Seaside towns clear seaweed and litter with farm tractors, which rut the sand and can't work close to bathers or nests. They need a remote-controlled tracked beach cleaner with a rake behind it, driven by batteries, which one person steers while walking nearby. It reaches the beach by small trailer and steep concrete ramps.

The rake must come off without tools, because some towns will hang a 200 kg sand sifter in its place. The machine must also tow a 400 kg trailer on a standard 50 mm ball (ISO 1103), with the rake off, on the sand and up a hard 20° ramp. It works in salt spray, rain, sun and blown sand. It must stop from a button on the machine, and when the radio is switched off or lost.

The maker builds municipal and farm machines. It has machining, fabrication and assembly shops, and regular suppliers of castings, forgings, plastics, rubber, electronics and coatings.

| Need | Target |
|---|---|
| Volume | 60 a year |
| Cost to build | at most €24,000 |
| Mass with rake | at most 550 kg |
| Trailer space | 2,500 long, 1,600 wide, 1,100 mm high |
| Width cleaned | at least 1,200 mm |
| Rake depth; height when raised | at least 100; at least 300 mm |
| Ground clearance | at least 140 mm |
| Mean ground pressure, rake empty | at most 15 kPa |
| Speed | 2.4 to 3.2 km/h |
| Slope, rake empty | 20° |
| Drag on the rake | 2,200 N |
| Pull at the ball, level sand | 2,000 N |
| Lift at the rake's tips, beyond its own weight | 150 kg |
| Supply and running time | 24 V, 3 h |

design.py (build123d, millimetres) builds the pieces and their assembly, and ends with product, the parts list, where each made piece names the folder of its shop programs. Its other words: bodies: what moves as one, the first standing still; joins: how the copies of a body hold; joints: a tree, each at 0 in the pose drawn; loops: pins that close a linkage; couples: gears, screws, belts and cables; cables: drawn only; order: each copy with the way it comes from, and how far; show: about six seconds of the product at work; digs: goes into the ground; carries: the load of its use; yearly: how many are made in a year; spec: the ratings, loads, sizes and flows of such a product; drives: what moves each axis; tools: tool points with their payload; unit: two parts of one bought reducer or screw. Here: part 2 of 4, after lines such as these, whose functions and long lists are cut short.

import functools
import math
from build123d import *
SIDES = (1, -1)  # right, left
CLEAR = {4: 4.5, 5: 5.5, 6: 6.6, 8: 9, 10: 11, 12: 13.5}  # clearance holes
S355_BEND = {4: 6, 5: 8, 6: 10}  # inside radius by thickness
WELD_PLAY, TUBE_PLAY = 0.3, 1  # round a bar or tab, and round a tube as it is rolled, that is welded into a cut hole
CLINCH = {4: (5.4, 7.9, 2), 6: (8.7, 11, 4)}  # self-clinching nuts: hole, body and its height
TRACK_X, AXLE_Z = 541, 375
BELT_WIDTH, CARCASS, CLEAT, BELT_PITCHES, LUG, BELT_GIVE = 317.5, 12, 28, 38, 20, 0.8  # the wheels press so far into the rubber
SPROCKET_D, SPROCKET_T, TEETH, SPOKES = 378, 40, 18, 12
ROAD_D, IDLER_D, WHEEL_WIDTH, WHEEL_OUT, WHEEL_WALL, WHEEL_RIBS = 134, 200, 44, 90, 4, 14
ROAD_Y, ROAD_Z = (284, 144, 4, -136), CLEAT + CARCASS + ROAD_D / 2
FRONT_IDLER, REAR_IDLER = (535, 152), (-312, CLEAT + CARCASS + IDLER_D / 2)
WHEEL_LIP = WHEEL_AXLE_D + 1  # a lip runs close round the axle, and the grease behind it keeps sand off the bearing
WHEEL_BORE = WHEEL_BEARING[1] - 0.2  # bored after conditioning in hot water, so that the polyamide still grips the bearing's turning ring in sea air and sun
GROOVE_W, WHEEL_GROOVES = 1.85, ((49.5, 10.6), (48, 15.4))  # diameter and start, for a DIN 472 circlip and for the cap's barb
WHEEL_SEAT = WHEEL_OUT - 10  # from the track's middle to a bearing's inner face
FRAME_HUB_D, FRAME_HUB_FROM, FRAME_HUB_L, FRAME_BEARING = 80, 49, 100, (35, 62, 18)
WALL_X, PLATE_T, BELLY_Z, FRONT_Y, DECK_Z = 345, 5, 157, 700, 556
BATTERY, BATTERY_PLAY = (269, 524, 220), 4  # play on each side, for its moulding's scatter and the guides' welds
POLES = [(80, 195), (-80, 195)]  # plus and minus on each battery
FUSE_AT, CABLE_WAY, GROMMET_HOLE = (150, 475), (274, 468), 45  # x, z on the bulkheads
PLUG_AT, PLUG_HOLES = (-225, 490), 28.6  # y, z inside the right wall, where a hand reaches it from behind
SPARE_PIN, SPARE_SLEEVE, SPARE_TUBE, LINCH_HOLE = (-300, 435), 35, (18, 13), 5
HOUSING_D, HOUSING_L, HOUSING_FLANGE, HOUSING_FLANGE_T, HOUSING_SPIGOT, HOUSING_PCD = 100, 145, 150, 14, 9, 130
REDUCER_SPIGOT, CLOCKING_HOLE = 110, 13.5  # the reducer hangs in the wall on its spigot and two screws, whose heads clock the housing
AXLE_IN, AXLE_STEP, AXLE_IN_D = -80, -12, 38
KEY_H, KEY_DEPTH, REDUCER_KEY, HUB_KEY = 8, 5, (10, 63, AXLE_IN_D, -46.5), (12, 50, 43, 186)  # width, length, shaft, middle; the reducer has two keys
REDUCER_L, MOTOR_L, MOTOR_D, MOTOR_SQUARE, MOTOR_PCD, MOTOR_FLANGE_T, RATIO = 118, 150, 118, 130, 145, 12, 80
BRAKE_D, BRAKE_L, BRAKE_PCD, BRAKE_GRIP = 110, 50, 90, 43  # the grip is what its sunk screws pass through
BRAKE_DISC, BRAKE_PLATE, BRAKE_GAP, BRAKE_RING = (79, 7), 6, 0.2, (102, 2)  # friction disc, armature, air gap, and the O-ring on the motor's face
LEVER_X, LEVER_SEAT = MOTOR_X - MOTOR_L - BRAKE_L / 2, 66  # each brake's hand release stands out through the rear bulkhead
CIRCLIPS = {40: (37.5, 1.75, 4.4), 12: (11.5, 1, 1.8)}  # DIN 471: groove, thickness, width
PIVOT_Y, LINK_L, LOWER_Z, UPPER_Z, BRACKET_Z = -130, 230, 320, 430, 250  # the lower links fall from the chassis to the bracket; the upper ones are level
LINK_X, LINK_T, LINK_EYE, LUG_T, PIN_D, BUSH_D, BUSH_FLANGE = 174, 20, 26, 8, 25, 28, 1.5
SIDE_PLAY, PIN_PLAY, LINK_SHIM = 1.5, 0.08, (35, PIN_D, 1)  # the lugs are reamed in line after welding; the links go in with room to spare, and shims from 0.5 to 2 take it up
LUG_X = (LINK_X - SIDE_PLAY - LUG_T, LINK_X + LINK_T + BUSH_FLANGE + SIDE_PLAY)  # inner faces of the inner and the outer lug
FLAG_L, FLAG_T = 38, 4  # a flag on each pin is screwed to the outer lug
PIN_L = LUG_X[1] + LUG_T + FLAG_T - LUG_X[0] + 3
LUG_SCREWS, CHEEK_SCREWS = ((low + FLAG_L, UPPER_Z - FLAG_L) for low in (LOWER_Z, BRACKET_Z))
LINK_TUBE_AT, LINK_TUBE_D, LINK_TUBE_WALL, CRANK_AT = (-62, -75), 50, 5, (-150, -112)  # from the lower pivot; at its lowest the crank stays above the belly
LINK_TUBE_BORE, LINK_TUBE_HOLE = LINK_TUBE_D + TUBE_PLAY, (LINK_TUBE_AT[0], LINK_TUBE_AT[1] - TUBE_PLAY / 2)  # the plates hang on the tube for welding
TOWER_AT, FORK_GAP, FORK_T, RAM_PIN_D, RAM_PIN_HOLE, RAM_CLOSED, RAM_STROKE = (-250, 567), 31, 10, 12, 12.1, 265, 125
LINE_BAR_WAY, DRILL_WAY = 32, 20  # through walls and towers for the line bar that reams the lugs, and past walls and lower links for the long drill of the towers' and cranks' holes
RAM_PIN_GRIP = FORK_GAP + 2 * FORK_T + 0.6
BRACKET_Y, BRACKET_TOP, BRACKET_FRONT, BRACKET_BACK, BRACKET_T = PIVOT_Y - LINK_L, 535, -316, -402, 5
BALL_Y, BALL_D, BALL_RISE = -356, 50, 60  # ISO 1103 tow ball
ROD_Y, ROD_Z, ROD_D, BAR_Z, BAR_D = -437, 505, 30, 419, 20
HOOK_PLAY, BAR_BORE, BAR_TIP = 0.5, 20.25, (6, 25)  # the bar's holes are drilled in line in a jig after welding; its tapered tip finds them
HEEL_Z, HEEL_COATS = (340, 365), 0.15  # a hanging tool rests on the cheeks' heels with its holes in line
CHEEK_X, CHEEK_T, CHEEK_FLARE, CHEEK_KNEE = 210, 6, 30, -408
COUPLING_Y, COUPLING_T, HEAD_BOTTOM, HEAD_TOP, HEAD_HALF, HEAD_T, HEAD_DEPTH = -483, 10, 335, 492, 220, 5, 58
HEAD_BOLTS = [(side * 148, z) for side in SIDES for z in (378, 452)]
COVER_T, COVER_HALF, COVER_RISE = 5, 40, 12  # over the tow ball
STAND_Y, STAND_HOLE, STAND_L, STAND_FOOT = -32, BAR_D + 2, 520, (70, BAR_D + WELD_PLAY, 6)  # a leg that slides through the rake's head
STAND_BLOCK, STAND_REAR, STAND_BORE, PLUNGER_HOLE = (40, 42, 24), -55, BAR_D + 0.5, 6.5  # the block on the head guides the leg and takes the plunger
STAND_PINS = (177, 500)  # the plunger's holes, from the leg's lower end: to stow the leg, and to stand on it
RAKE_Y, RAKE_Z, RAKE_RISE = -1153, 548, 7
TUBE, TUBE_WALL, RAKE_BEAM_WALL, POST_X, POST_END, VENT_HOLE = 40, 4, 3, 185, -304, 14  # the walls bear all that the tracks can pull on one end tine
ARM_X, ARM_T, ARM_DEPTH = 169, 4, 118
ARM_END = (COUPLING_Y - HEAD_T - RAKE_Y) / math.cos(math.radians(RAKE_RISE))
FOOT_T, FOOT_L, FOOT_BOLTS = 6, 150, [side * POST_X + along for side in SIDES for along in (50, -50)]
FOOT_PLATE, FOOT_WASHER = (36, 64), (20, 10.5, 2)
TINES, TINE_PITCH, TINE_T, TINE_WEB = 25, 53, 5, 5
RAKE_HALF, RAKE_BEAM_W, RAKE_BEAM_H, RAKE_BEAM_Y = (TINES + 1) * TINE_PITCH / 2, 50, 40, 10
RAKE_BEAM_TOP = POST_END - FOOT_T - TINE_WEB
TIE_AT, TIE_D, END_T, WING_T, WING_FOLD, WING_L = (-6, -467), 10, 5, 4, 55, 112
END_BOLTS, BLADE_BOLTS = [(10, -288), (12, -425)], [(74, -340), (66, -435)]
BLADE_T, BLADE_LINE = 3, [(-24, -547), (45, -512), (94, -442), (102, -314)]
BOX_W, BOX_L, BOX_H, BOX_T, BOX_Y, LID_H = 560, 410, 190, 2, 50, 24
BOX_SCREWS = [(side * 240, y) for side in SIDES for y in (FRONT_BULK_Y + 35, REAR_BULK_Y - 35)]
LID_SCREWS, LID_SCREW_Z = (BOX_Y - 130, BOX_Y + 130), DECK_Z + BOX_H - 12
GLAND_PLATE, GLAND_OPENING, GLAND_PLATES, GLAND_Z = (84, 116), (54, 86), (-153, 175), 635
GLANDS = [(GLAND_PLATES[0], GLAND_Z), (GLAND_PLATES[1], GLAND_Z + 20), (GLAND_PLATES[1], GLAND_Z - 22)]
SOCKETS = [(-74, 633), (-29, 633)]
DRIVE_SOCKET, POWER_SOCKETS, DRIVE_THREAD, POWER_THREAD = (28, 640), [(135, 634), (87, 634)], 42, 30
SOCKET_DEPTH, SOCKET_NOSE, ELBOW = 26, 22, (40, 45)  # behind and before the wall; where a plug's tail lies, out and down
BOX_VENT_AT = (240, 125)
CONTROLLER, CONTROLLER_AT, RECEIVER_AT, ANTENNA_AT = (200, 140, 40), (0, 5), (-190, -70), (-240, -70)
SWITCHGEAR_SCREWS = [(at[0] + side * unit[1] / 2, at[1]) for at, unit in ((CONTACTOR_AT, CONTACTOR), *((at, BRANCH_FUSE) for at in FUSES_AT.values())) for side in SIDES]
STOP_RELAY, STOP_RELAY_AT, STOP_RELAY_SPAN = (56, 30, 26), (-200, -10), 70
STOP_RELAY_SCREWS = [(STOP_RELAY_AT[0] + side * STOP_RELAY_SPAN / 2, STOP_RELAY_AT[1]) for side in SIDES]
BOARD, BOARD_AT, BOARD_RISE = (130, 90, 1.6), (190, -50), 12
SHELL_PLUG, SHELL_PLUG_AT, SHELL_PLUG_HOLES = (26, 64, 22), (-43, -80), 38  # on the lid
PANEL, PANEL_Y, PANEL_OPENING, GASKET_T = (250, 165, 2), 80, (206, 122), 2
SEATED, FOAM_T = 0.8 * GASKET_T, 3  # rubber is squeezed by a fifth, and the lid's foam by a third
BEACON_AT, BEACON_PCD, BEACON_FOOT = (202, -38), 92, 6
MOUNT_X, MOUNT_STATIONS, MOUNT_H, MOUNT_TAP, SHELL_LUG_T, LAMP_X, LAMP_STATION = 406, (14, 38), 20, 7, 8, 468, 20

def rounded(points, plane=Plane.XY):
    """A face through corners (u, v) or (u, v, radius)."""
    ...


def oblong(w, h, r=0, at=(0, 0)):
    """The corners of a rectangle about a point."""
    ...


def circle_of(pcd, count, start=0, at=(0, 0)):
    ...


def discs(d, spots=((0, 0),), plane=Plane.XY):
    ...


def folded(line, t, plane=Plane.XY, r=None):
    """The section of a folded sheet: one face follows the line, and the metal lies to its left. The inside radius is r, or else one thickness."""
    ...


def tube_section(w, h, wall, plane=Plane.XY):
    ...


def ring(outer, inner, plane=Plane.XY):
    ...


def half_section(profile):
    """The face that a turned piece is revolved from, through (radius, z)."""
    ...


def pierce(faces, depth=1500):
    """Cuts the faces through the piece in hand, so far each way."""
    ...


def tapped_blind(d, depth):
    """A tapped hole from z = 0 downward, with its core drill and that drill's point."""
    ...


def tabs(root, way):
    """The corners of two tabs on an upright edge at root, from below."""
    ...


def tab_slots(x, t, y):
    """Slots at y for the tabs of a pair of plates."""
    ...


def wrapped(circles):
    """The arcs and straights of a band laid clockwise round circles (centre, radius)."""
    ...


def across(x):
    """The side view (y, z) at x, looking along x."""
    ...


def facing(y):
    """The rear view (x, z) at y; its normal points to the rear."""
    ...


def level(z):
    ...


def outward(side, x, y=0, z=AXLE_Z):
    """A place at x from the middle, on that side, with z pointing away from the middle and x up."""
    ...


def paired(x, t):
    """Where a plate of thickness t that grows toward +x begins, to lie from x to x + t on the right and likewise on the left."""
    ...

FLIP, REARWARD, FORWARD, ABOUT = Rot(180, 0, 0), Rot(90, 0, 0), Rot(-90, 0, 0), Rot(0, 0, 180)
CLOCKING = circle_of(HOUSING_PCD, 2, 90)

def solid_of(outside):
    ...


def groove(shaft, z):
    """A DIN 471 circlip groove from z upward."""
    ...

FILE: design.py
def make_wheel(d):
    """A ribbed wheel, parted in its middle plane. The bearing and its circlip go in from the cap's side, +z."""
    r, half, wall, seat, draft = d / 2, WHEEL_WIDTH / 2, WHEEL_WALL, WHEEL_BORE / 2, 0.5
    shoulder, hub = WHEEL_SEAT - WHEEL_OUT, seat + wall
    with BuildPart() as wheel:
        revolve(half_section([
            (20.1, shoulder), (20, shoulder - 1), (WHEEL_LIP / 2, shoulder - 1), (WHEEL_LIP / 2 + 0.1, shoulder - wall),
            (hub - 0.3, shoulder - wall, 1), (hub, -wall / 2, 1), (r - wall - 0.3, -wall / 2, 1), (r - wall + 0.2, -half), (r - draft, -half, 1.5), (r, 0),
            (r - draft, half, 1.5), (r - wall + 0.2, half), (r - wall - 0.3, wall / 2, 1), (hub + 0.2, wall / 2, 1), (hub - 0.3, half - 2), (seat + 0.8, half - 2), (seat, half - 3), (seat, shoulder)]), Axis.Z)
        for inner, outer, way in ((half - 4, half - 7, 1), (-shoulder, half - 7, -1)):
            ends = [rounded([(-1.5, 0), (1.5, 0), (1.5 - 0.02 * high, way * high), (0.02 * high - 1.5, way * high)], across(x)) for x, high in ((hub - 2, inner), (r - wall / 2, outer))]
            rib = Solid.make_loft([end.outer_wire() for end in ends], ruled=True)
            add([rib.rotate(Axis.Z, 360 * (k + 0.25) / WHEEL_RIBS) for k in range(WHEEL_RIBS)])
        extrude([discs(across_groove, plane=level(z))[0] for across_groove, z in WHEEL_GROOVES], amount=GROOVE_W, mode=Mode.SUBTRACT)
    return wheel.part


def belt_line(lift):
    """The belt's run round sprocket and wheels, lifted off its inner face; it starts on the sprocket and goes forward."""
    wheels = [((0, AXLE_Z), SPROCKET_D), (FRONT_IDLER, IDLER_D), ((ROAD_Y[0], ROAD_Z), ROAD_D), (REAR_IDLER, IDLER_D)]
    return wrapped([(at, d / 2 + lift) for at, d in wheels])


def make_belt():
    """Corded rubber. Outside: staggered, buttressed cleats, two low bands that link them, and fine ribs. Inside: drive and guide lugs."""
    half, cords = BELT_WIDTH / 2, belt_line(CARCASS / 2)
    pitch = sum(edge.length for edge in cords) / BELT_PITCHES
    crest = SPROCKET_D / 2 * math.radians((cords[0] @ 0 - Vector(0, AXLE_Z)).get_angle(Vector(0, 1))) * (1 + CARCASS / SPROCKET_D)

    def seat(pitches):
        run = (crest + pitches * pitch) % (BELT_PITCHES * pitch)
        for edge in cords:
            if run <= edge.length:
                at, way = edge @ (run / edge.length), edge % (run / edge.length)
                return Plane((0, at.X, at.Y), x_dir=(1, 0, 0), z_dir=(0, -way.Y, way.X)).location
            run -= edge.length

    def bar(start, end, root, tip, height, shift=0):
        return Solid.extrude(rounded([(shift - root / 2, 0), (shift + root / 2, 0), (shift + tip / 2, height), (shift - tip / 2, height)], across(start)), (end - start, 0, 0))

    top, deep = CARCASS / 2 + CLEAT, -CARCASS / 2 - LUG
    knuckles = [bar(x - 7, x + 7, 52, 24, top) for x in (-58, 58)]
    buttresses = [[bar(x - 4, x + 4, 34, 7, top, shift) for x in (-out, out)] for out, shift in ((22, -8), (112, 8))]
    cleats = [bar(-52, 52, 18, 7, top - 12 * k, -8).fuse(*knuckles, *buttresses[k], bar(64, half - 2, 18, 7, top - 12 * (1 - k), 8), bar(2 - half, -64, 18, 7, top - 12 * (1 - k), 8)).clean() for k in (0, 1)]
    ribs = [(at, bar(start, end, 6, 3, CARCASS / 2 + 1.5)) for start, end, places in ((74, half - 8, (0.45, 0.6, 0.75)), (8 - half, -74, (0.45, 0.6, 0.75)), (-42, 42, (0.3, 0.5))) for at in places]
    lugs = [bar(-18, 18, 30, 14, deep), *(bar(x - 8, x + 8, 36, 12, deep) for x in (-33, 33))]
    guides = [bar(x - 6, x + 6, 24, 7, deep + 2) for x in (-125, 125)]
    with BuildPart() as belt:
        extrude(across(0) * Face(Wire(belt_line(CARCASS)), [Wire(belt_line(-BELT_GIVE))]), amount=half, both=True)
        extrude([across(x - 5) * Face(Wire(belt_line(CARCASS + 3)), [Wire(cords)]) for x in (-58, 58)], amount=10, dir=(1, 0, 0))
        add([*(seat(k) * solid for k in range(BELT_PITCHES) for solid in (*cleats[k % 2].solids(), *lugs)), *(seat(k / 2) * guide for k in range(2 * BELT_PITCHES) for guide in guides),
             *(seat(k + at) * rib for k in range(BELT_PITCHES) for at, rib in ribs)], clean=False)
    return belt.part


# ---------------------------------------------------------------- lift
LINK_PIN_OUTSIDE = [(PIN_D / 2 - 1.5, -PIN_L), ((PIN_D - PIN_PLAY) / 2, 2.5 - PIN_L), ((PIN_D - PIN_PLAY) / 2, 0)]
RAM_PIN_END = [(RAM_PIN_D / 2 - 1, RAM_PIN_GRIP / 2 + 5), (RAM_PIN_D / 2, RAM_PIN_GRIP / 2 + 4)]
RAM_PIN_GROOVES = paired(RAM_PIN_GRIP / 2, CIRCLIPS[RAM_PIN_D][1] + 0.1)
UPPER_EYES, LOWER_EYES = [(0, 0), (-LINK_L, 0)], [(0, 0), (-LINK_L, BRACKET_Z - LOWER_Z)]


def make_link_pin():
    with BuildPart() as pin:
        revolve(solid_of(LINK_PIN_OUTSIDE), Axis.Z)
    return pin.part


def make_pin_flag():
    with BuildPart() as flag:
        extrude(rounded([(-20, -22, 18), (FLAG_L + 13, -11, 10), (FLAG_L + 13, 11, 10), (-20, 22, 18)]), amount=-FLAG_T)
        pierce(discs(PIN_D + 0.2) + discs(CLEAR[8], [(FLAG_L, 0)]))
    return flag.part


def make_actuator_pin():
    with BuildPart() as pin:
        revolve(solid_of([(r, -z) for r, z in RAM_PIN_END] + RAM_PIN_END[::-1]), Axis.Z)
        add([groove(RAM_PIN_D, z) for z in RAM_PIN_GROOVES], mode=Mode.SUBTRACT)
    return pin.part


def make_upper_link():
    with BuildPart() as link:
        with BuildSketch(across(0)):
            with Locations(*UPPER_EYES):
                Circle(LINK_EYE)
            Rectangle(LINK_L, 34, align=(Align.MAX, Align.CENTER))
        extrude(amount=LINK_T)
        pierce(discs(BUSH_D, UPPER_EYES, across(0)))
    return link.part


def make_lower_link():
    with BuildPart() as link:
        extrude(across(0) * Face(Wire(wrapped([(LOWER_EYES[0], LINK_EYE), (LINK_TUBE_AT, 42), (LOWER_EYES[1], LINK_EYE)]))), amount=LINK_T, dir=(1, 0, 0))
        pierce(discs(BUSH_D, LOWER_EYES, across(0)) + discs(LINK_TUBE_BORE, [LINK_TUBE_HOLE], across(0)) + discs(DRILL_WAY, [CRANK_AT], across(0)))
    return link.part


LINK_TUBE = (LINK_TUBE_D, LINK_TUBE_D - 2 * LINK_TUBE_WALL, 2 * (LINK_X + LINK_T + 5))


def make_crank():
    (y, z), (pin_y, pin_z) = LINK_TUBE_AT, CRANK_AT
    with BuildPart() as crank:
        extrude(rounded([(y + 38, z + 38, 37), (y - 18, z + 38, 37), (pin_y - 18, pin_z + 10, 16), (pin_y - 18, pin_z - 20, 16), (y + 38, z - 36, 37)], across(0)), amount=FORK_T)
        pierce(discs(LINK_TUBE_BORE, [LINK_TUBE_HOLE], across(0)) + discs(RAM_PIN_HOLE, [CRANK_AT], across(0)))
    return crank.part


def make_bracket_beam():
    with BuildPart() as beam:
        extrude(folded([(BRACKET_FRONT, BRACKET_TOP - 32), (BRACKET_FRONT, BRACKET_TOP), (BRACKET_BACK, BRACKET_TOP), (BRACKET_BACK, BRACKET_Z + 10)], BRACKET_T, across(0), S355_BEND[BRACKET_T]), amount=LUG_X[1], both=True)
        pierce(discs(22.5, [(0, BALL_Y)], level(BRACKET_TOP)), 10)
        pierce(tab_slots(LUG_X[0], LUG_T, BRACKET_BACK), 10)
    return beam.part


def make_bracket_cheek():
    """The tool's top rod lies in the hook, its plate rests on the heel, and the locking bar goes through the hole between them."""
    hook, back, heel = (ROD_D + HOOK_PLAY) / 2, ROD_Y - 33, COUPLING_Y + COUPLING_T + HEEL_COATS
    with BuildPart() as cheek:
        extrude(rounded([
            (BRACKET_Y + 32, BRACKET_Z - 30, 28), (BRACKET_FRONT + 4, BRACKET_TOP - 60, 40), (BRACKET_FRONT + 4, BRACKET_TOP, 8), (ROD_Y + hook + 10, BRACKET_TOP, 8), (ROD_Y + hook, ROD_Z + 8, 10), (ROD_Y + hook, ROD_Z - ROD_D / 2, hook),
            (ROD_Y - hook, ROD_Z - ROD_D / 2, hook), (ROD_Y - hook, ROD_Z + 8, 4), (back, ROD_Z + 8, 8), (back, HEEL_Z[1] + 12), (heel, HEEL_Z[1]), (heel, HEEL_Z[0] - 2, 8), (BRACKET_BACK - 8, BRACKET_Z - 30, 28)], across(0)), amount=LUG_T)
        pierce(discs(PIN_D, [(BRACKET_Y, BRACKET_Z), (BRACKET_Y, UPPER_Z)], across(0)) + discs(BAR_BORE, [(ROD_Y, BAR_Z)], across(0)))
        pierce(discs(8, [(BRACKET_Y, z) for z in CHEEK_SCREWS], across(0)))  # M8
    return cheek.part


def make_bracket_lug():
    root = BRACKET_BACK + BRACKET_T
    with BuildPart() as lug:
        extrude(rounded([(root, BRACKET_Z - 30, 20), (BRACKET_Y + 30, BRACKET_Z - 30, 28), (BRACKET_Y + 30, UPPER_Z + 30, 26), (root, UPPER_Z + 40), *tabs(root, -1)[::-1]], across(0)), amount=LUG_T)
        pierce(discs(PIN_D, [(BRACKET_Y, BRACKET_Z), (BRACKET_Y, UPPER_Z)], across(0)))
    return lug.part


BAR_HOLE, BAR_SPIGOT = 2 * (CHEEK_X + CHEEK_T) + 8, (14, 3)  # the head sits on the spigot's shoulder, and is plug-welded from outside
BAR_L = BAR_HOLE + 8 + BAR_TIP[1]
BAR_OUTSIDE = [(BAR_TIP[0] / 2, -BAR_L), (BAR_D / 2, BAR_TIP[1] - BAR_L), (BAR_D / 2, 0), (BAR_SPIGOT[0] / 2, 0), (BAR_SPIGOT[0] / 2, BAR_SPIGOT[1])]


def make_locking_bar():
    """From under its head along -z."""
    with BuildPart() as bar:
        revolve(solid_of(BAR_OUTSIDE), Axis.Z)
        pierce(discs(LINCH_HOLE, [(0, -BAR_HOLE)], across(0)))
    return bar.part


def make_bar_head():
    with BuildPart() as head:
        extrude(ring(34, BAR_SPIGOT[0] + WELD_PLAY), amount=CHEEK_T)
    return head.part


# ---------------------------------------------------------------- rake
def handed(part, hand):
    return part if hand > 0 else mirror(part, Plane.YZ)


def make_tool_cheek(hand=1):
    """Its nose is flared, to lead the bracket in."""
    flare, rear = Vector(0, 40).rotate(Axis.Z, -CHEEK_FLARE), COUPLING_Y
    nose = Plane((0, CHEEK_KNEE, 0), x_dir=flare, z_dir=flare.cross(Vector(0, 0, 1)))
    with BuildPart() as cheek:
        extrude(folded([(flare.X, CHEEK_KNEE + flare.Y), (0, CHEEK_KNEE), (0, rear)], CHEEK_T, level(HEAD_BOTTOM), S355_BEND[CHEEK_T]), amount=ROD_Z + 30 - HEAD_BOTTOM)
        pierce(rounded([(rear - 9, HEAD_TOP), (rear, HEAD_TOP), (rear + 4, ROD_Z + 30, 28), (ROD_Y + 5, ROD_Z + 30), (ROD_Y + 5, 600), (rear - 9, 600)], across(0)))
        pierce(rounded([(8, 600), (8, ROD_Z + 30), (40, ROD_Z + 30, 30), (40, BAR_Z + 10, 30), (12, HEAD_BOTTOM, 4), (8, HEAD_BOTTOM), (8, 300), (80, 300), (80, 600)], nose), 20)
        pierce(discs(ROD_D + WELD_PLAY, [(ROD_Y, ROD_Z)], across(0)) + discs(BAR_BORE, [(ROD_Y, BAR_Z)], across(0)))
    return handed(cheek.part, hand)


TOP_ROD_HALF, TOP_ROD_TAP = CHEEK_X + CHEEK_T, 22


def make_top_rod():
    with BuildPart() as rod:
        extrude(discs(ROD_D), amount=TOP_ROD_HALF, both=True)
        add(Pos(0, 0, TOP_ROD_HALF) * tapped_blind(10, TOP_ROD_TAP), mode=Mode.SUBTRACT)
    return rod.part


def make_coupling_plate():
    with BuildPart() as plate:
        extrude(rounded(oblong(2 * CHEEK_X, HEAD_TOP - HEAD_BOTTOM, 0, (0, (HEAD_TOP + HEAD_BOTTOM) / 2)), facing(0)), amount=-COUPLING_T)
        pierce(discs(CLEAR[12], HEAD_BOLTS, facing(0)))
    return plate.part


def make_ball_cover():
    """Part of every tool's coupling, it leaves no room for a trailer's coupling head over the ball."""
    rear, top = COUPLING_Y + COUPLING_T, BRACKET_TOP + BALL_RISE + BALL_D / 2 + COVER_RISE
    with BuildPart() as cover:
        extrude(folded([(BALL_Y + BALL_D / 2, top), (rear, top), (rear, HEAD_TOP - 40)], COVER_T, across(0)), amount=COVER_HALF, both=True)
    return cover.part


def make_stand_block():
    """It stands on the head's upper flange. Its bore and thread are cleared after the zinc bath."""
    w, deep, high = STAND_BLOCK
    with BuildPart() as block:
        extrude(rounded(oblong(w, deep, 3, (0, STAND_REAR + deep / 2))), amount=high)
        pierce(discs(STAND_BORE, [(0, STAND_Y)]))
        extrude(discs(12, [(0, high / 2)], facing(STAND_REAR)), amount=STAND_REAR - STAND_Y, mode=Mode.SUBTRACT)  # M12
    return block.part


def make_stand_leg():
    """From its lower end upward; its top is rounded."""
    with BuildPart() as leg:
        revolve(solid_of([(BAR_D / 2, 0), (BAR_D / 2, STAND_L, 8)]), Axis.Z)
        pierce(discs(PLUNGER_HOLE, [(0, z) for z in STAND_PINS], facing(0)))
    return leg.part


def make_rake_head():
    with BuildPart() as head:
        extrude(folded([(-HEAD_DEPTH, HEAD_BOTTOM), (0, HEAD_BOTTOM), (0, HEAD_TOP), (-HEAD_DEPTH, HEAD_TOP)], HEAD_T, across(0), S355_BEND[HEAD_T]), amount=HEAD_HALF, both=True)
        pierce(discs(CLEAR[12], HEAD_BOLTS, facing(0)))
        pierce(discs(13, [(side * POST_X, -34) for side in SIDES]))  # zinc drains
        pierce(discs(STAND_HOLE, [(0, STAND_Y)]))  # for the stand's leg, through both flanges
    return head.part


ARM_BOLT = (POST_X + 4, 150)


def make_rake_arm(hand=1):
    """An angle whose web keeps nearly the same depth up to the head."""
    lean, deep, bend = math.tan(math.radians(RAKE_RISE)), 118, ARM_T + S355_BEND[ARM_T]
    with BuildPart() as arm:
        extrude(folded([(POST_X + TUBE / 2, 0), (ARM_X, 0), (ARM_X, -deep - 10)], ARM_T, facing(TUBE), S355_BEND[ARM_T]), amount=TUBE - ARM_END - 30)
        pierce(rounded([(TUBE, -ARM_DEPTH), (ARM_END - 190, -ARM_DEPTH + 6, 200), (ARM_END - 55, -deep - 6, 20), (ARM_END + lean * (deep - 5), -deep + 1), (ARM_END + lean * bend, -bend - 2), (ARM_END, -bend - 2), (ARM_END, 10), (800, 10), (800, -200), (TUBE, -200)], across(0)))
        if hand > 0:
            pierce(discs(CLEAR[10], [ARM_BOLT]))
        else:
            pierce(discs(8, [(POST_X + 7, TUBE + 14)]))  # zinc drain
    return handed(arm.part, hand)


def make_head_rib():
    with BuildPart() as rib:
        extrude(rounded([(0, 0), (HEAD_HALF - ARM_X - ARM_T - 2, 0), (HEAD_HALF - ARM_X - ARM_T - 2, -15, 4), (12, -HEAD_DEPTH, 4), (0, -HEAD_DEPTH)]), amount=ARM_T / 2, both=True)
    return rib.part


def make_cross_tube():
    with BuildPart() as tube:
        extrude(tube_section(TUBE, TUBE, TUBE_WALL, across(0)), amount=POST_X + TUBE / 2, both=True)
        pierce(discs(VENT_HOLE, [(side * POST_X, 0) for side in SIDES], level(-TUBE / 2)), 5)  # the posts vent
    return tube.part


def make_tube_end():
    """Let into the cross tube flush, with a vent for the zinc bath."""
    inside = TUBE - 2 * TUBE_WALL - WELD_PLAY
    with BuildPart() as end:
        extrude(rounded(oblong(inside, inside, 2), across(0)), amount=TUBE_WALL)
        pierce(discs(10, [(0, 5)], across(0)))
    return end.part


def make_rake_post():
    with BuildPart() as post:
        extrude(tube_section(TUBE, TUBE, TUBE_WALL), amount=-TUBE - POST_END)
    return post.part


def make_gusset():
    with BuildPart() as gusset:
        extrude(rounded([(0, 0), (26, 0), (26, -5), (5, -5, 18), (5, -26), (0, -26)], facing(0)), amount=ARM_T / 2, both=True)
    return gusset.part


def make_foot():
    rear = RAKE_BEAM_Y - RAKE_BEAM_W / 2 - TINE_WEB - FOOT_T - 0.5
    with BuildPart() as foot:
        extrude(folded([(TUBE + 7, 0), (rear, 0), (rear, -38)], FOOT_T, across(0), S355_BEND[FOOT_T]), amount=FOOT_L / 2, both=True)
        pierce(discs(CLEAR[10], [(x - POST_X, RAKE_BEAM_Y) for x in FOOT_BOLTS[:2]]) + discs(VENT_HOLE, [(0, TUBE / 2)]))
    return foot.part


def make_foot_plate():
    """Under the beam and between two tines, it takes a foot bolt's nut."""
    with BuildPart() as plate:
        extrude(rounded(oblong(*FOOT_PLATE, 3)), amount=-FOOT_T)
        pierce(discs(CLEAR[10]))
    return plate.part


FOOT_SLEEVE = (20, CLEAR[10], RAKE_BEAM_H + TINE_WEB)  # the foot's bolts can't crush the beam


def make_rake_beam():
    with BuildPart() as beam:
        extrude(tube_section(RAKE_BEAM_W, RAKE_BEAM_H, RAKE_BEAM_WALL, across(0)), amount=RAKE_HALF, both=True)
        pierce(discs(FOOT_SLEEVE[0] + WELD_PLAY, [(x, 0) for x in FOOT_BOLTS]))
    return beam.part


RAKE_BEAM_AT = (RAKE_BEAM_Y, RAKE_BEAM_TOP - RAKE_BEAM_H / 2)


def make_tine():
    """It hangs on the beam's top for welding, with the play of its window below."""
    rear, front, top = RAKE_BEAM_Y - RAKE_BEAM_W / 2 - TINE_WEB, RAKE_BEAM_Y + RAKE_BEAM_W / 2 + TINE_WEB, RAKE_BEAM_TOP + TINE_WEB
    with BuildPart() as tine:
        extrude(rounded([(rear, top, S355_BEND[FOOT_T]), (front, top, 8), (front, -385, 120), (10, -480, 200), (-54, -555, 2), (-60, -549, 2), (rear, -480, 120)], across(0)), amount=TINE_T / 2, both=True)
        pierce([rounded(oblong(RAKE_BEAM_W + TUBE_PLAY, RAKE_BEAM_H + TUBE_PLAY, 4, (RAKE_BEAM_Y, RAKE_BEAM_AT[1] - TUBE_PLAY / 2)), across(0)), *discs(TIE_D + WELD_PLAY, [TIE_AT], across(0))])
    return tine.part


def make_tie_rod():
    with BuildPart() as rod:
        extrude(discs(TIE_D, plane=across(0)), amount=RAKE_HALF, both=True)
    return rod.part


def make_beam_end():
    with BuildPart() as end:
        extrude(rounded([(-20, -490, 8), (25, -490, 8), (44, -440, 20), (44, -270, 8), (-6, -270, 8), (-20, -305, 20)], across(0)), amount=END_T)
        pierce(discs(CLEAR[10], END_BOLTS, across(0)) + discs(20, [RAKE_BEAM_AT], across(0)))
    return end.part


def make_end_plate(hand=1):
    """Its wing is folded inward behind the last tine."""
    knee, bottom, shoulder = -26, -550, -312
    way = Vector(0, -WING_L).rotate(Axis.Z, -WING_FOLD)
    wing = Plane((0, knee, 0), x_dir=way, z_dir=way.cross(Vector(0, 0, 1)))
    with BuildPart() as plate:
        extrude(folded([(0, 110), (0, knee), (way.X, knee + way.Y)], WING_T, level(bottom)), amount=300)
        pierce(rounded([(-200, shoulder), (-18, shoulder), (-6, -268, 8), (84, -270, 6), (110, -312, 10), (104, -450, 30), (50, -536, 30), (-10, bottom), (-10, -600), (200, -600), (200, -200), (-200, -200)], across(0)))
        pierce(rounded([(20, -200), (20, shoulder), (WING_L, shoulder, 42), (WING_L, bottom, 10), (20, bottom), (20, -600), (200, -600), (200, -200)], wing), 10)
        pierce(discs(CLEAR[10], [*END_BOLTS, *BLADE_BOLTS, (74, -290)], across(0)), 10)
    return handed(plate.part, hand)


def make_blade():
    with BuildPart() as blade:
        extrude(folded(BLADE_LINE, BLADE_T, across(0)), amount=RAKE_HALF, both=True)
    return blade.part


def make_blade_tab():
    with BuildPart() as tab:
        extrude(rounded([(50, -320, 8), (107, -320, 4), (100, -446, 20), (66, -496, 5), (48, -480, 5)], across(0)), amount=END_T)
        pierce(discs(CLEAR[10], BLADE_BOLTS, across(0)))
    return tab.part


# ---------------------------------------------------------------- control box
def tray(w, length, h, t):
    """An open box on z = 0, folded from one blank, with a relief at each corner."""
    # The corners and their reliefs are welded shut before coating; the beads are not drawn
    bend = 2 * t
    with BuildPart() as box:
        extrude(folded([(-length / 2, h), (-length / 2, 0), (length / 2, 0), (length / 2, h)], t, across(0)), amount=w / 2 - bend - 1, both=True)
        extrude(folded([(-w / 2, h), (-w / 2, 0), (w / 2, 0), (w / 2, h)], t, facing(0)), amount=length / 2 - bend - 1, both=True)
        for y in paired(length / 2 - t, t):
            extrude(rounded([(-w / 2, bend + 1), (w / 2, bend + 1), (w / 2, h), (-w / 2, h)], facing(y)), amount=-t)
        for x in paired(w / 2 - t, t):
            extrude(rounded([(t + 0.4 - length / 2, bend + 1), (length / 2 - t - 0.4, bend + 1), (length / 2 - t - 0.4, h), (t + 0.4 - length / 2, h)], across(x)), amount=t)
    return box.part


def corners_of(w, h, at):
    return [p[:2] for p in oblong(w, h, 0, at)]


PLATE_SCREWS = corners_of(GLAND_PLATE[0] - 14, GLAND_PLATE[1] - 14, (0, 0))
CONTROLLER_SCREWS = corners_of(CONTROLLER[0] - 14, CONTROLLER[1] - 30, CONTROLLER_AT)
BOARD_HOLES = [(k * (BOARD[0] / 2 - 5), side * (BOARD[1] / 2 - 5)) for k in (-1, 0, 1) for side in SIDES]
BOARD_POSTS = [(BOARD_AT[0] + x, BOARD_AT[1] + y) for x, y in BOARD_HOLES]


def make_control_box():
    blank = tray(BOX_W, BOX_L, BOX_H, BOX_T)
    floor, rear, side = Plane((0, -BOX_Y, 0)), Plane((0, -BOX_L / 2, -DECK_Z), x_dir=(1, 0, 0), z_dir=(0, -1, 0)), Plane((0, -BOX_Y, -DECK_Z), x_dir=(0, 1, 0), z_dir=(1, 0, 0))
    with BuildPart() as box:
        add(blank)
        pierce(discs(CLEAR[5], BOX_SCREWS, floor) + discs(12.2, [BOX_VENT_AT], floor) + discs(4.2, BOARD_POSTS, floor), 5)
        pierce(discs(CLINCH[4][0], CONTROLLER_SCREWS + STOP_RELAY_SCREWS, floor) + discs(CLINCH[6][0], SWITCHGEAR_SCREWS, floor), 5)
        pierce([rounded(oblong(*GLAND_OPENING, 6, (x, GLAND_Z)), rear) for x in GLAND_PLATES], 5)
        pierce(discs(CLINCH[4][0], [(x + u, GLAND_Z + v) for x in GLAND_PLATES for u, v in PLATE_SCREWS], rear) + discs(22.3, SOCKETS[:1], rear) + discs(16.2, SOCKETS[1:], rear), 5)
        pierce(discs(CLINCH[4][0], [(y, LID_SCREW_Z) for y in LID_SCREWS], side) + discs(DRIVE_THREAD + 0.3, [DRIVE_SOCKET], side))
        pierce(discs(POWER_THREAD + 0.3, POWER_SOCKETS, side.offset(BOX_W / 2)), 5)
    return box.part


SHELL_PLUG_SCREWS = [(SHELL_PLUG_AT[0] + side * SHELL_PLUG_HOLES / 2, SHELL_PLUG_AT[1]) for side in SIDES]
LID_PLAY, LID_Z = SEATED, DECK_Z + BOX_H + 2 * BOX_T  # the lid's screws draw it on to rubber washers in this gap


def make_box_lid():
    blank = tray(BOX_W + 2 * (BOX_T + LID_PLAY), BOX_L + 2 * (BOX_T + LID_PLAY), LID_H, BOX_T)
    with BuildPart() as lid:
        add(blank)
        pierce(discs(CLEAR[4], [(y - BOX_Y, LID_Z - LID_SCREW_Z) for y in LID_SCREWS], across(0)))
        pierce(discs(CLINCH[4][0], [(x, BOX_Y - y) for x, y in SHELL_PLUG_SCREWS]) + discs(16.2, [(ANTENNA_AT[0], BOX_Y - ANTENNA_AT[1])]))
    return lid.part


def make_lid_gasket():
    with BuildPart() as gasket:
        extrude(rounded(oblong(BOX_W + LID_PLAY, BOX_L + LID_PLAY, 1)), amount=-FOAM_T)
        pierce(rounded(oblong(BOX_W - 21, BOX_L - 21, 4)))
    return gasket.part


def make_gland_plate(x):
    with BuildPart() as plate:
        extrude(rounded(oblong(*GLAND_PLATE, 4)), amount=BOX_T)
        pierce(discs(CLEAR[4], PLATE_SCREWS) + discs(20.2, [(0, z - GLAND_Z) for at, z in GLANDS if at == x]))
    return plate.part


def make_gland_gasket():
    with BuildPart() as gasket:
        extrude(rounded(oblong(*GLAND_PLATE, 4)), amount=GASKET_T)
        pierce([rounded(oblong(*GLAND_OPENING, 6)), *discs(CLEAR[4], PLATE_SCREWS)])
    return gasket.part


def make_logic_board():
    with BuildPart() as board:
        extrude(rounded(oblong(*BOARD[:2])), amount=BOARD[2])
        pierce(discs(3.2, BOARD_HOLES))
    return board.part


# ---------------------------------------------------------------- bought parts
HEX = {4: (7, 2.8), 5: (8, 3.5), 6: (10, 4), 8: (13, 5.3), 10: (16, 6.4), 12: (18, 7.5), 16: (24, 10)}  # across flats, head
NUT = {4: (3.2, 5), 5: (4.7, 6.2), 6: (5.2, 7), 8: (6.8, 9.2), 10: (8.4, 11.4), 12: (10.8, 14.4)}  # hexagon, with the nylon collar
CAP_HEAD, BUTTON_HEAD = {3: 5.5, 4: 7, 5: 8.5, 6: 10, 8: 13, 10: 16}, {4: (7.6, 2.2), 5: (9.5, 2.75), 8: (14, 4.4)}


def hexagon(flats, z=0):
    return rounded(circle_of(flats / math.cos(math.pi / 6), 6), level(z))


def shank(d, length):
    return [(0, -length), (d / 2 - 0.5, -length), (d / 2, 0.5 - length), (d / 2, 0)]


def make_turned(*profile):
    with BuildPart() as part:
        revolve(half_section(profile), Axis.Z)
    return part.part


def make_hex_bolt(d, length):
    with BuildPart() as bolt:
        revolve(half_section([*shank(d, length), (0, 0)]), Axis.Z)
        extrude(hexagon(HEX[d][0]), amount=HEX[d][1])
    return bolt.part


def make_flange_bolt():
    with BuildPart() as bolt:
        revolve(half_section([*shank(10, 20), (11.15, 0), (11.15, 1.5), (7, 3), (0, 3)]), Axis.Z)
        extrude(hexagon(15), amount=9.2)
    return bolt.part


def make_cap_screw(d, length):
    with BuildPart() as screw:
        revolve(half_section([*shank(d, length), (CAP_HEAD[d] / 2, 0), (CAP_HEAD[d] / 2, d), (0, d)]), Axis.Z)
        extrude(hexagon(0.8 * d, d), amount=-0.55 * d, mode=Mode.SUBTRACT)
    return screw.part


def make_button_screw(d, length):
    head, high = BUTTON_HEAD[d]
    with BuildPart() as screw:
        revolve(half_section([*shank(d, length), (head / 2, 0), (head / 2, 0.25 * high), (0.38 * head, 0.7 * high), (0.2 * head, high), (0, high)]), Axis.Z)
        extrude(hexagon(0.6 * d, high), amount=-0.6 * high, mode=Mode.SUBTRACT)
    return screw.part


def make_lock_nut(d):
    with BuildPart() as nut:
        extrude(hexagon(HEX[d][0]), amount=NUT[d][0])
        extrude(discs(0.9 * HEX[d][0]), amount=NUT[d][1])
        pierce(discs(d))
    return nut.part


def make_plain_nut(d):
    with BuildPart() as nut:
        extrude(hexagon(HEX[d][0]), amount=NUT[d][0])
        pierce(discs(d))
    return nut.part


def make_clinch_nut(d):
    shank_d, body, high = CLINCH[d]
    return make_turned((d / 2, -0.9), (shank_d / 2, -0.9), (shank_d / 2, 0), (body / 2, 0), (body / 2, high), (d / 2, high))


def make_panel_nut(d):
    with BuildPart() as nut:
        extrude(rounded(circle_of(d + 8, 8 if d < 30 else 16)), amount=5)
        pierce(discs(d))
    return nut.part


def make_bearing_ring(size, outer):
    bore, outside, width = size
    race = bore + 0.32 * (outside - bore)
    with BuildPart() as part:
        if outer:
            land = outside / 2 - 0.16 * (outside - bore)
            revolve(half_section([(race / 2 + 0.03, 0.3), (land, 0.3), (land, 0), (outside / 2, 0), (outside / 2, width), (land, width), (land, width - 0.3), (race / 2 + 0.03, width - 0.3)]), Axis.Z)
        else:
            extrude(ring(race, bore), amount=width)
    return part.part


def make_taper_ring(outer):
    """The cup of the frame's taper roller bearing, or its cone with the rollers; z = 0 is the cup's thick end."""
    bore, outside, width = FRAME_BEARING
    if outer:
        return make_turned((outside / 2, 0), (outside / 2, 14), (28.5, 14), (24.5, 0))
    return make_turned((bore / 2, 0), (21.5, 0), (21.5, 1.4), (24.87, 1.4), (28.47, 14), (24.6, 15.5), (24.6, width), (bore / 2, width))


def make_seal(bore, outside, width):
    return make_turned((outside / 2, 0), (outside / 2, width), (bore / 2, width), (bore / 2, 3), (bore / 2 + 2.5, width - 2), (outside / 2 - 2, width - 2), (outside / 2 - 2, 0))

def make_circlip(shaft):
    seat, t, width = CIRCLIPS[shaft]
    with BuildPart() as clip:
        extrude(discs(seat + 1.7 * width, [(0, 0.15 * width)]), amount=t)
        pierce([*discs(seat), rounded(oblong(0.16 * shaft, shaft, 0, (0, -shaft / 2)))])
    return clip.part


def make_bore_circlip():
    seat, width = WHEEL_GROOVES[0][0], 4.4
    with BuildPart() as clip:
        extrude(discs(seat), amount=GROOVE_W - 0.1)
        pierce([*discs(seat - 1.6 * width, [(0, -0.2 * width)]), rounded(oblong(7.3, seat, 0, (0, -seat / 2)))])
    return clip.part


def make_wheel_cap():
    """A dome on a skirt, whose barb springs into the wheel's outer groove."""
    skirt, barb = WHEEL_BORE / 2 - 0.05, WHEEL_GROOVES[1][1] + GROOVE_W - (WHEEL_WIDTH / 2 - 2) - 0.05
    return make_turned((0, 10), (0, 12), (16, 12, 30), (28, 3, 2), (28, 0), (skirt, 0), (skirt, barb), (skirt + 0.45, barb), (skirt + 0.45, barb - 0.4), (skirt - 0.2, barb - 1.7), (22, barb - 1.7), (22, 4), (14, 10))


def make_key(width, length):
    with BuildPart() as key:
        extrude(rounded(oblong(width, length, width / 2), across(0)), amount=KEY_H)
    return key.part


def keyed(d, width, rise):
    """A shaft's or a bore's section with its key."""
    return discs(d)[0].fuse(rounded(oblong(d / 2 + rise, width, 0, (d / 4 + rise / 2, 0)))).clean().face()


def make_reducer_case():
    """From the chassis wall inward, along -z."""
    with BuildPart() as case:
        extrude(discs(HOUSING_FLANGE), amount=14 - REDUCER_L)
        extrude(rounded(oblong(MOTOR_SQUARE, MOTOR_SQUARE, 12), level(-REDUCER_L)), amount=14)
        revolve(half_section([(0, 0), (REDUCER_SPIGOT / 2, 0), (REDUCER_SPIGOT / 2, PLATE_T - 1.5), (REDUCER_SPIGOT / 2 - 1, PLATE_T - 0.5), (0, PLATE_T - 0.5)]), Axis.Z)
        revolve(half_section([(0, PLATE_T), (HOUSING_D / 2 + 1.5, PLATE_T), (HOUSING_D / 2, PLATE_T - 1.5), (HOUSING_D / 2, -4.5), (30.05, -4.5), (30.05, -59.8), (56, -59.8), (56, -90.2), (17.05, -90.2), (17.05, 4 - REDUCER_L), (40, 4 - REDUCER_L), (40, -REDUCER_L), (0, -REDUCER_L)]), Axis.Z, mode=Mode.SUBTRACT)
        extrude(discs(10, circle_of(HOUSING_PCD, 6)) + discs(8, CLOCKING), amount=-22, mode=Mode.SUBTRACT)
        extrude(discs(8, circle_of(MOTOR_PCD, 4, 45), level(-REDUCER_L)), amount=14, mode=Mode.SUBTRACT)
    return case.part


def make_reducer_output():
    """Its bore and both keyways have a lead-in."""
    r, deep = AXLE_IN_D / 2 + 0.01, AXLE_IN + PLATE_T - 1
    keyways = [rounded(oblong(AXLE_IN_D + 2 * (KEY_H - KEY_DEPTH + 0.3), REDUCER_KEY[0] + lead), level(z)) for lead, z in ((2, -8), (0, -10), (0, deep))]
    with BuildPart() as output:
        revolve(half_section([(0, deep), (r, deep), (r, -9.5), (r + 1, -8), (30, -8), (30, -60), (55, -60), (55, -80), (0, -80)]), Axis.Z)
        loft(keyways, ruled=True, mode=Mode.SUBTRACT)
    return output.part


def make_reducer_input():
    with BuildPart() as sun:
        revolve(half_section([(0, -80.3), (24, -80.3), (24, -90), (17, -90), (17, 5 - REDUCER_L), (0, 5 - REDUCER_L)]), Axis.Z)
        extrude(level(-REDUCER_L) * keyed(19, 6, 2.8), amount=34, mode=Mode.SUBTRACT)
    return sun.part


MOTOR_BOX_TOP, MOTOR_GLANDS = MOTOR_D / 2 + 16, ((30, 22, -40), (16, 16, -72))  # diameter, height and place of the glands for the hybrid cable and for the brake's lead


def make_motor_stator():
    with BuildPart() as stator:
        extrude(rounded(oblong(MOTOR_SQUARE, MOTOR_SQUARE, 12)), amount=-MOTOR_FLANGE_T)
        revolve(half_section([(0, 3), (39.95, 3), (39.95, -5), (MOTOR_D / 2, -5), (MOTOR_D / 2, 3 - MOTOR_L), (MOTOR_D / 2 - 3, -MOTOR_L), (0, -MOTOR_L)]), Axis.Z)
        extrude(rounded(oblong(56, 66, 6, (0, -53)), across(MOTOR_BOX_TOP)), amount=-26)  # sealed terminal box
        for d, high, z in MOTOR_GLANDS:
            extrude(discs(d, [(0, z)], across(MOTOR_BOX_TOP)), amount=high)
        revolve(half_section([(0, 3), (12.55, 3), (12.55, -19.8), (36, -19.8), (36, 19.8 - MOTOR_L), (10.05, 19.8 - MOTOR_L), (10.05, -MOTOR_L), (0, -MOTOR_L)]), Axis.Z, mode=Mode.SUBTRACT)
        pierce(discs(CLEAR[8], circle_of(MOTOR_PCD, 4, 45)))
        extrude(discs(5, BRAKE_SCREWS, level(-MOTOR_L)), amount=12, mode=Mode.SUBTRACT)
    return stator.part


def make_motor_rotor():
    with BuildPart() as rotor:
        revolve(half_section([(0, 5), (12.5, 5), (12.5, -20), (35, -20), (35, 20 - MOTOR_L), (10, 20 - MOTOR_L), (10, 0.5 - MOTOR_L), (0, 0.5 - MOTOR_L)]), Axis.Z)
        extrude(level(5) * keyed(19, 6, 2.5), amount=27)
        extrude(level(0.5 - MOTOR_L) * keyed(14, 5, 2).rotate(Axis.Z, 180), amount=-22)
    return rotor.part


BRAKE_SCREWS, BRAKE_ROOM = circle_of(BRAKE_PCD, 3, 180), BRAKE_DISC[1] + BRAKE_PLATE + BRAKE_GAP
BRAKE_LEAD = Pos(0, -BRAKE_D / 2, BRAKE_L / 2) * REARWARD


def make_brake_body():
    """A closed cup on the motor's end, with the coil and springs in its floor, and a boss on each side for the hand release."""
    r, room, (seal, cord) = BRAKE_D / 2, BRAKE_DISC[0] / 2 + 1, BRAKE_RING
    with BuildPart() as body:
        revolve(half_section([(0, BRAKE_L), (r - 1, BRAKE_L), (r, BRAKE_L - 1), (r, 0), (room, 0), (room, BRAKE_ROOM), (15.5, BRAKE_ROOM), (15.5, 24), (0, 24)]), Axis.Z)
        extrude(ring(seal + 1.35 * cord, seal - 1.35 * cord), amount=0.78 * cord, mode=Mode.SUBTRACT)
        for side in SIDES:
            extrude(ring(16, 8, Plane(outward(side, LEVER_SEAT, 0, BRAKE_L / 2))), amount=r - 2 - LEVER_SEAT)
        pierce(discs(CLEAR[5], circle_of(BRAKE_PCD, 3, 90)))
        extrude(discs(10, circle_of(BRAKE_PCD, 3, 90), level(BRAKE_GRIP)), amount=BRAKE_L, mode=Mode.SUBTRACT)
    return body.part


def make_brake_disc():
    with BuildPart() as disc:
        extrude(discs(BRAKE_DISC[0]), amount=BRAKE_DISC[1])
        extrude(discs(30), amount=20)
        pierce(keyed(14, 5, 2.3).rotate(Axis.Z, 90))
    return disc.part


def make_brake_switch():
    """It lies over the lever's boss, opens as the lever leaves its rest, and is wired through the brake's lead."""
    with BuildPart() as switch:
        extrude(rounded([(-BRAKE_D / 2, 8), (-BRAKE_D / 2, 22, 2), (-LEVER_SEAT, 22, 2), (-LEVER_SEAT, 8)], across(0)), amount=14, both=True)
    return switch.part


def make_o_ring(d, cord):
    with BuildPart() as seal:
        Torus(d / 2, cord / 2)
    return seal.part


RAM_MOTOR_X = 98
RAM_GEARBOX, RAM_GEARBOX_Z = (200, 70, 16, (38, 0)), (-28, -84)
RAM_COVER, RAM_COVER_T = (74, 44, 4, (RAM_MOTOR_X, 8)), 2  # over the driver
RAM_SIGNAL_SOCKET = Pos(RAM_MOTOR_X + 14, 14, RAM_GEARBOX_Z[0])
RAM_POWER_SOCKET = Pos(-44, 0, RAM_GEARBOX_Z[1]) * FLIP  # underneath, so that water runs off its plug
RAM_SOCKET_L = 14


def make_ram_housing():
    """The rear pin lies along x through the origin, and the rod points to -z."""
    with BuildPart() as housing:
        extrude(rounded([(-15, 15, 15), (15, 15, 15), (15, -30), (-15, -30)], across(0)), amount=FORK_GAP / 2 - 0.5, both=True)
        extrude(rounded(oblong(*RAM_GEARBOX), level(RAM_GEARBOX_Z[0])), amount=RAM_GEARBOX_Z[1] - RAM_GEARBOX_Z[0])
        extrude(discs(48, plane=level(-30)), amount=75 - RAM_CLOSED)
        extrude(discs(66, [(RAM_MOTOR_X, 0)], level(-80)), amount=-120)
        extrude(rounded(oblong(*RAM_COVER), level(RAM_GEARBOX_Z[0])), amount=RAM_COVER_T)
        extrude(discs(7, corners_of(RAM_COVER[0] - 12, RAM_COVER[1] - 12, RAM_COVER[3]), level(RAM_GEARBOX_Z[0])), amount=RAM_COVER_T + 2.5)  # the cover's screw heads
        for d, socket in ((20, RAM_POWER_SOCKET), (12, RAM_SIGNAL_SOCKET)):
            extrude(discs(d, plane=Plane(socket)), amount=RAM_SOCKET_L)
        extrude(discs(30.1, plane=level(-32)), amount=-RAM_CLOSED, mode=Mode.SUBTRACT)
        pierce(discs(RAM_PIN_HOLE, plane=across(0)), 20)
    return housing.part


def make_ram_plug(d, length, tail):
    """On its socket's origin. Its ring is one piece with it, and its key and contacts are not drawn"""
    return make_turned((0, RAM_SOCKET_L), (d / 2, RAM_SOCKET_L), (d / 2, 4), (d / 2 + 3, 4), (d / 2 + 3, length - 12), (tail / 2, length), (0, length))


def make_ram_rod():
    """Its pin lies along x through the origin."""
    with BuildPart() as rod:
        revolve(half_section([(0, -16), (12, -16), (15, -13), (15, RAM_CLOSED - 33), (0, RAM_CLOSED - 33)]), Axis.Z)
        pierce(discs(RAM_PIN_HOLE, plane=across(0)))
    return rod.part


def make_tow_ball():
    with BuildPart() as ball:
        with Locations((0, 0, BALL_RISE)):
            Sphere(BALL_D / 2)
        split(bisect_by=level(BALL_RISE + 22), keep=Keep.BOTTOM)
        revolve(half_section([*shank(22, 34), (21, 0), (21, 18), (BALL_D / 2, 20), (BALL_D / 2, 25, 2), (14, 28, 5), (14, BALL_RISE - 10), (0, BALL_RISE - 10)]), Axis.Z)
        extrude([rounded(oblong(10, 40, 0, (side * 23, 0))) for side in SIDES], amount=17, mode=Mode.SUBTRACT)  # flats for a 36 spanner
    return ball.part


def make_ball_nut():
    with BuildPart() as nut:
        extrude(hexagon(32), amount=22)
        pierce(discs(22))
    return nut.part


LINCH_PIN_D = 4.5  # pin diameter
LINCH_PIN_L = 42  # length under the head
LINCH_PIN_HEAD = 8.5  # head diameter
LINCH_PIN_TALL = 8  # head height
LINCH_PIN_RING = 45  # ring, outside diameter
LINCH_PIN_WIRE = 2  # ring wire


def make_linch_pin_pin():
    with BuildPart() as pin:
        with Locations((0, 0, LINCH_PIN_TALL / 2)):
            Cylinder(LINCH_PIN_HEAD / 2, LINCH_PIN_TALL)
        fillet(pin.edges().filter_by(GeomType.CIRCLE).sort_by(Axis.Z)[-1], 0.25 * LINCH_PIN_HEAD)
        with Locations((0, 0, -LINCH_PIN_L / 2)):
            Cylinder(LINCH_PIN_D / 2, LINCH_PIN_L)
        chamfer(pin.edges().filter_by(GeomType.CIRCLE).sort_by(Axis.Z)[0], 0.6 * LINCH_PIN_D, 0.25 * LINCH_PIN_D)  # the tapered tip
        with Locations(Location((0, 0, LINCH_PIN_TALL / 2), (0, 90, 0))):
            Cylinder(LINCH_PIN_WIRE / 2 + 0.15, LINCH_PIN_HEAD + 1, mode=Mode.SUBTRACT)  # the ring's ends turn in this hole
    return pin.part


def make_linch_pin_ring():
    r = (LINCH_PIN_RING - LINCH_PIN_WIRE) / 2
    out = (LINCH_PIN_HEAD + LINCH_PIN_WIRE) / 2
    down = math.sqrt(r * r - out * out)  # from the hole to the ring's middle
    lean = math.asin((LINCH_PIN_D + LINCH_PIN_WIRE + 0.1) / 2 / (down + r))  # closed, the ring rests on the pin's side
    with BuildPart() as ring:
        with BuildLine(Plane.XZ) as path:  # the two ends are bent straight into the head
            Line((0.5, 0), (out, 0))
            ThreePointArc((out, 0), (0, -down - r), (-out, 0))
            Line((-out, 0), (-0.5, 0))
            fillet([v for v in path.vertices() if abs(v.X) > 1], 1.5 * LINCH_PIN_WIRE)
        with BuildSketch(Plane((0.5, 0, 0), z_dir=(1, 0, 0))):
            Circle(LINCH_PIN_WIRE / 2)
        sweep(path=path.wires()[0])
    return Pos(0, 0, LINCH_PIN_TALL / 2) * Rot(math.degrees(lean), 0, 0) * ring.part


SPARE_HOLE = PLATE_T + SPARE_SLEEVE + 4.5


def make_spare_pin():
    with BuildPart() as pin:
        revolve(half_section([*shank(12, 60), (10, 0), (10, 4), (0, 4)]), Axis.Z)
        pierce(discs(LINCH_HOLE, [(0, -SPARE_HOLE)], across(0)))
    return pin.part


def make_rubber_mount():
    with BuildPart() as mount:
        revolve(half_section([*shank(8, 20), (15, 0), (15, MOUNT_H), (4, MOUNT_H), (4, MOUNT_H - MOUNT_TAP), (0, MOUNT_H - MOUNT_TAP)]), Axis.Z)
    return mount.part


def make_battery():
    """Its front end is ribbed, and has a handle to draw it out by."""
    w, length, h = BATTERY
    with BuildPart() as battery:
        extrude(rounded(oblong(w, length - 6, 4, (0, -3))), amount=h)
        extrude([rounded(oblong(12, 12, 2, (50 * (k - 2.5), length / 2 - 6))) for k in range(6)], amount=h)
        extrude(rounded(oblong(162, 40, 10, (0, length / 2 + 8)), level(54)).cut(rounded(oblong(138, 26, 5, (0, length / 2 + 7)), level(54))).face(), amount=18)
        extrude(discs(20, POLES, level(h)), amount=12)
    return battery.part


def make_flanged_unit(body, span, studs):
    """A fuse holder or contactor: a base with two screw holes, a body and two power studs."""
    with BuildPart() as unit:
        extrude(rounded(oblong(span + 18, body[1], 6)), amount=6)
        extrude(rounded(oblong(*body[:2], 6)), amount=body[2])
        extrude(discs(8, [(side * studs / 2, 0) for side in SIDES]), amount=body[2] + 14)
        pierce(discs(CLEAR[6], [(side * span / 2, 0) for side in SIDES]))
    return unit.part


PLUG = (55, 80, 25)


def make_battery_plug(fixed):
    """One half of a two-pole connector; its tongue lies over or under the other half's."""
    w, length, h = PLUG
    with BuildPart() as plug:
        extrude(rounded([(-length / 2, 0), (length / 2, 0), (length / 2, h / 2), (length / 4, h / 2), (length / 4, h), (-length / 2, h)], across(0)), amount=w / 2, both=True)
        contacts = [(side * 13, h / 4 if fixed else 3 * h / 4) for side in SIDES]
        if fixed:
            pierce(discs(CLEAR[6], [(side * PLUG_HOLES / 2, 0) for side in SIDES]))
            extrude(discs(8, contacts, facing(length / 2)), amount=16, mode=Mode.SUBTRACT)
        else:
            extrude(discs(8.05, contacts, facing(length / 4)), amount=-15)
    return plug.part


CONTROLLER_STUDS = [(CONTROLLER_AT[0] + x, CONTROLLER_AT[1] + 52) for x in (75, 45, 15, -15, -45, -75)]  # M1+, M1-, B+, B-, M2+, M2-


def make_controller():
    w, length, h = CONTROLLER
    with BuildPart() as controller:
        extrude(rounded(oblong(w, length, 4, CONTROLLER_AT)), amount=4)
        extrude(rounded(oblong(w - 28, length, 4, CONTROLLER_AT)), amount=h - 10)
        extrude([rounded(oblong(3, 90, 0, (CONTROLLER_AT[0] + 12 * k, CONTROLLER_AT[1] - 20))) for k in range(-6, 7)], amount=h)  # fins
        extrude(discs(10, CONTROLLER_STUDS), amount=h + 4)
        pierce(discs(CLEAR[4], CONTROLLER_SCREWS))
    return controller.part


def make_shell_plug():
    with BuildPart() as plug:
        extrude(rounded(oblong(SHELL_PLUG_HOLES + 12, 20, 4, SHELL_PLUG_AT)), amount=4)
        extrude(rounded(oblong(*SHELL_PLUG[:2], 3, SHELL_PLUG_AT)), amount=SHELL_PLUG[2])
        pierce(discs(CLEAR[4], SHELL_PLUG_SCREWS))
    return plug.part


def make_receiver():
    with BuildPart() as receiver:
        extrude(rounded(oblong(48, 26, 3)), amount=14)
    return receiver.part


def make_stop_relay():
    with BuildPart() as relay:
        extrude(rounded(oblong(STOP_RELAY_SPAN + 12, STOP_RELAY[1], 3, STOP_RELAY_AT)), amount=4)
        extrude(rounded(oblong(*STOP_RELAY[:2], 3, STOP_RELAY_AT)), amount=STOP_RELAY[2])
        pierce(discs(CLEAR[4], STOP_RELAY_SCREWS))
    return relay.part


def make_barrel(d, collar, rise, deep, bore=0):
    """A panel fitting: a collar in front, a threaded barrel behind."""
    with BuildPart() as body:
        revolve(half_section([(bore / 2, -deep), (d / 2, -deep), (d / 2, 0), (collar / 2, 0), (collar / 2, rise - 1), (collar / 2 - 1, rise), (bore / 2, rise)]), Axis.Z)
    return body.part


def make_socket(d):
    """Threaded behind its collar for the panel nut, and in front for the plug's ring."""
    return make_turned((0, -SOCKET_DEPTH), (d / 2, -SOCKET_DEPTH), (d / 2, 0), (d / 2 + 5, 0), (d / 2 + 5, 4), (d / 2, 4), (d / 2, SOCKET_NOSE), (0, SOCKET_NOSE))


def make_elbow_plug(d):
    """On its socket's origin, with its tail along -x. Its ring is one piece with it, and its key and contacts are not drawn"""
    out, down = ELBOW
    with BuildPart() as plug:
        revolve(half_section([(0, SOCKET_NOSE), (d / 2, SOCKET_NOSE), (d / 2, 6), (d / 2 + 4, 6), (d / 2 + 4, SOCKET_NOSE + 3), (d / 2 - 3, SOCKET_NOSE + 3), (d / 2 - 3, out + 17, 8), (0, out + 17)]), Axis.Z)
        extrude(discs(2 * d / 3, [(0, out)], across(0)), amount=-down)
    return plug.part


def make_lens(d, start, end, corner):
    return make_turned((0, start), (d / 2, start), (d / 2, end, corner), (0, end))


def make_gland():
    """Its cap nut ends in a ribbed boot that guards the cable against kinks."""
    with BuildPart() as gland:
        revolve(half_section([(5, -8), (10, -8), (10, 8), (12.5, 8), (12.5, 27, 3), (7.5, 27), (6.5, 46), (5, 46)]), Axis.Z)
        for k in range(4):
            extrude(discs(20 - k, plane=level(29 + 4.5 * k)), amount=2.5)
        extrude(hexagon(25), amount=6.5)
        pierce(discs(10))
    return gland.part


def make_grommet(panel):
    r = GROMMET_HOLE / 2
    return make_turned((r - 4, 2.2), (r + 4, 2.2, 1), (r + 4, 0), (r, 0), (r, -panel), (r + 1.2, -panel), (r + 1.2, -panel - 2.2, 1), (r - 4, -panel - 2.2))  # its inner lip as it folds to go in


BEACON_BASE, BEACON_TOP = 46, 119 - SEATED


def make_beacon_base():
    """Three-cornered, with a screw in a pocket at each corner."""
    screws = circle_of(BEACON_PCD, 3, 90)
    with BuildPart() as base:
        loft([rounded([(*p, 26) for p in circle_of(160, 3, 90)]), rounded([(*p, 36) for p in circle_of(148, 3, 90)], level(BEACON_BASE))], ruled=True)
        extrude(discs(13, screws, level(BEACON_FOOT)), amount=BEACON_BASE, mode=Mode.SUBTRACT)
        extrude(discs(CLEAR[5], screws) + discs(10), amount=12, mode=Mode.SUBTRACT)
    return base.part


def make_beacon_gasket():
    with BuildPart() as gasket:
        extrude(rounded([(*p, 26) for p in circle_of(160, 3, 90)]), amount=GASKET_T)
        pierce(discs(CLEAR[5], circle_of(BEACON_PCD, 3, 90)) + discs(10))
    return gasket.part


LAMP_BODY = Pos(0, 8, 40) * Rot(32, 0, 0)  # level, on the sloping wing
LAMP_SIZE = (156, 52, 44)


def make_lamp_body():
    """A finned LED bar on a stud."""
    w, deep, h = LAMP_SIZE
    with BuildPart() as lamp:
        extrude(rounded([(-deep / 4, -h / 2 + 3, 6), (deep / 2, -h / 2), (deep / 2, h / 2), (-deep / 4, h / 2 - 3, 6)], Plane(LAMP_BODY * across(0).location)), amount=w / 2, both=True)
        extrude([rounded([(-deep / 2, -h / 2 + 6, 8), (deep / 4, -h / 2), (deep / 4, h / 2 + 2), (-deep / 2, h / 2, 12)], Plane(LAMP_BODY * across(9 * k - 1.5).location)) for k in range(-8, 9)], amount=3)
        extrude(rounded(oblong(36, 26, 6), level(SEATED)), amount=24)
        revolve(half_section([*shank(8, 20), (4, SEATED), (0, SEATED)]), Axis.Z)
    return lamp.part


def make_lamp_lens():
    w, deep, h = LAMP_SIZE
    with BuildPart() as lens:
        extrude(rounded(oblong(w - 10, h - 10, 4), Plane(LAMP_BODY * facing(deep / 2).location)), amount=-3)
    return lens.part


# ---------------------------------------------------------------- places
STATION_LIST = [(*FRONT_IDLER, IDLER_D), (*REAR_IDLER, IDLER_D), *((y, ROAD_Z, ROAD_D) for y in ROAD_Y)]
# Side, which way its cap looks along x, y, z and diameter of each wheel: idlers first.
WHEELS = sorted(((side, way, y, z, d) for side in SIDES for y, z, d in STATION_LIST for way in SIDES), key=lambda wheel: -wheel[4])
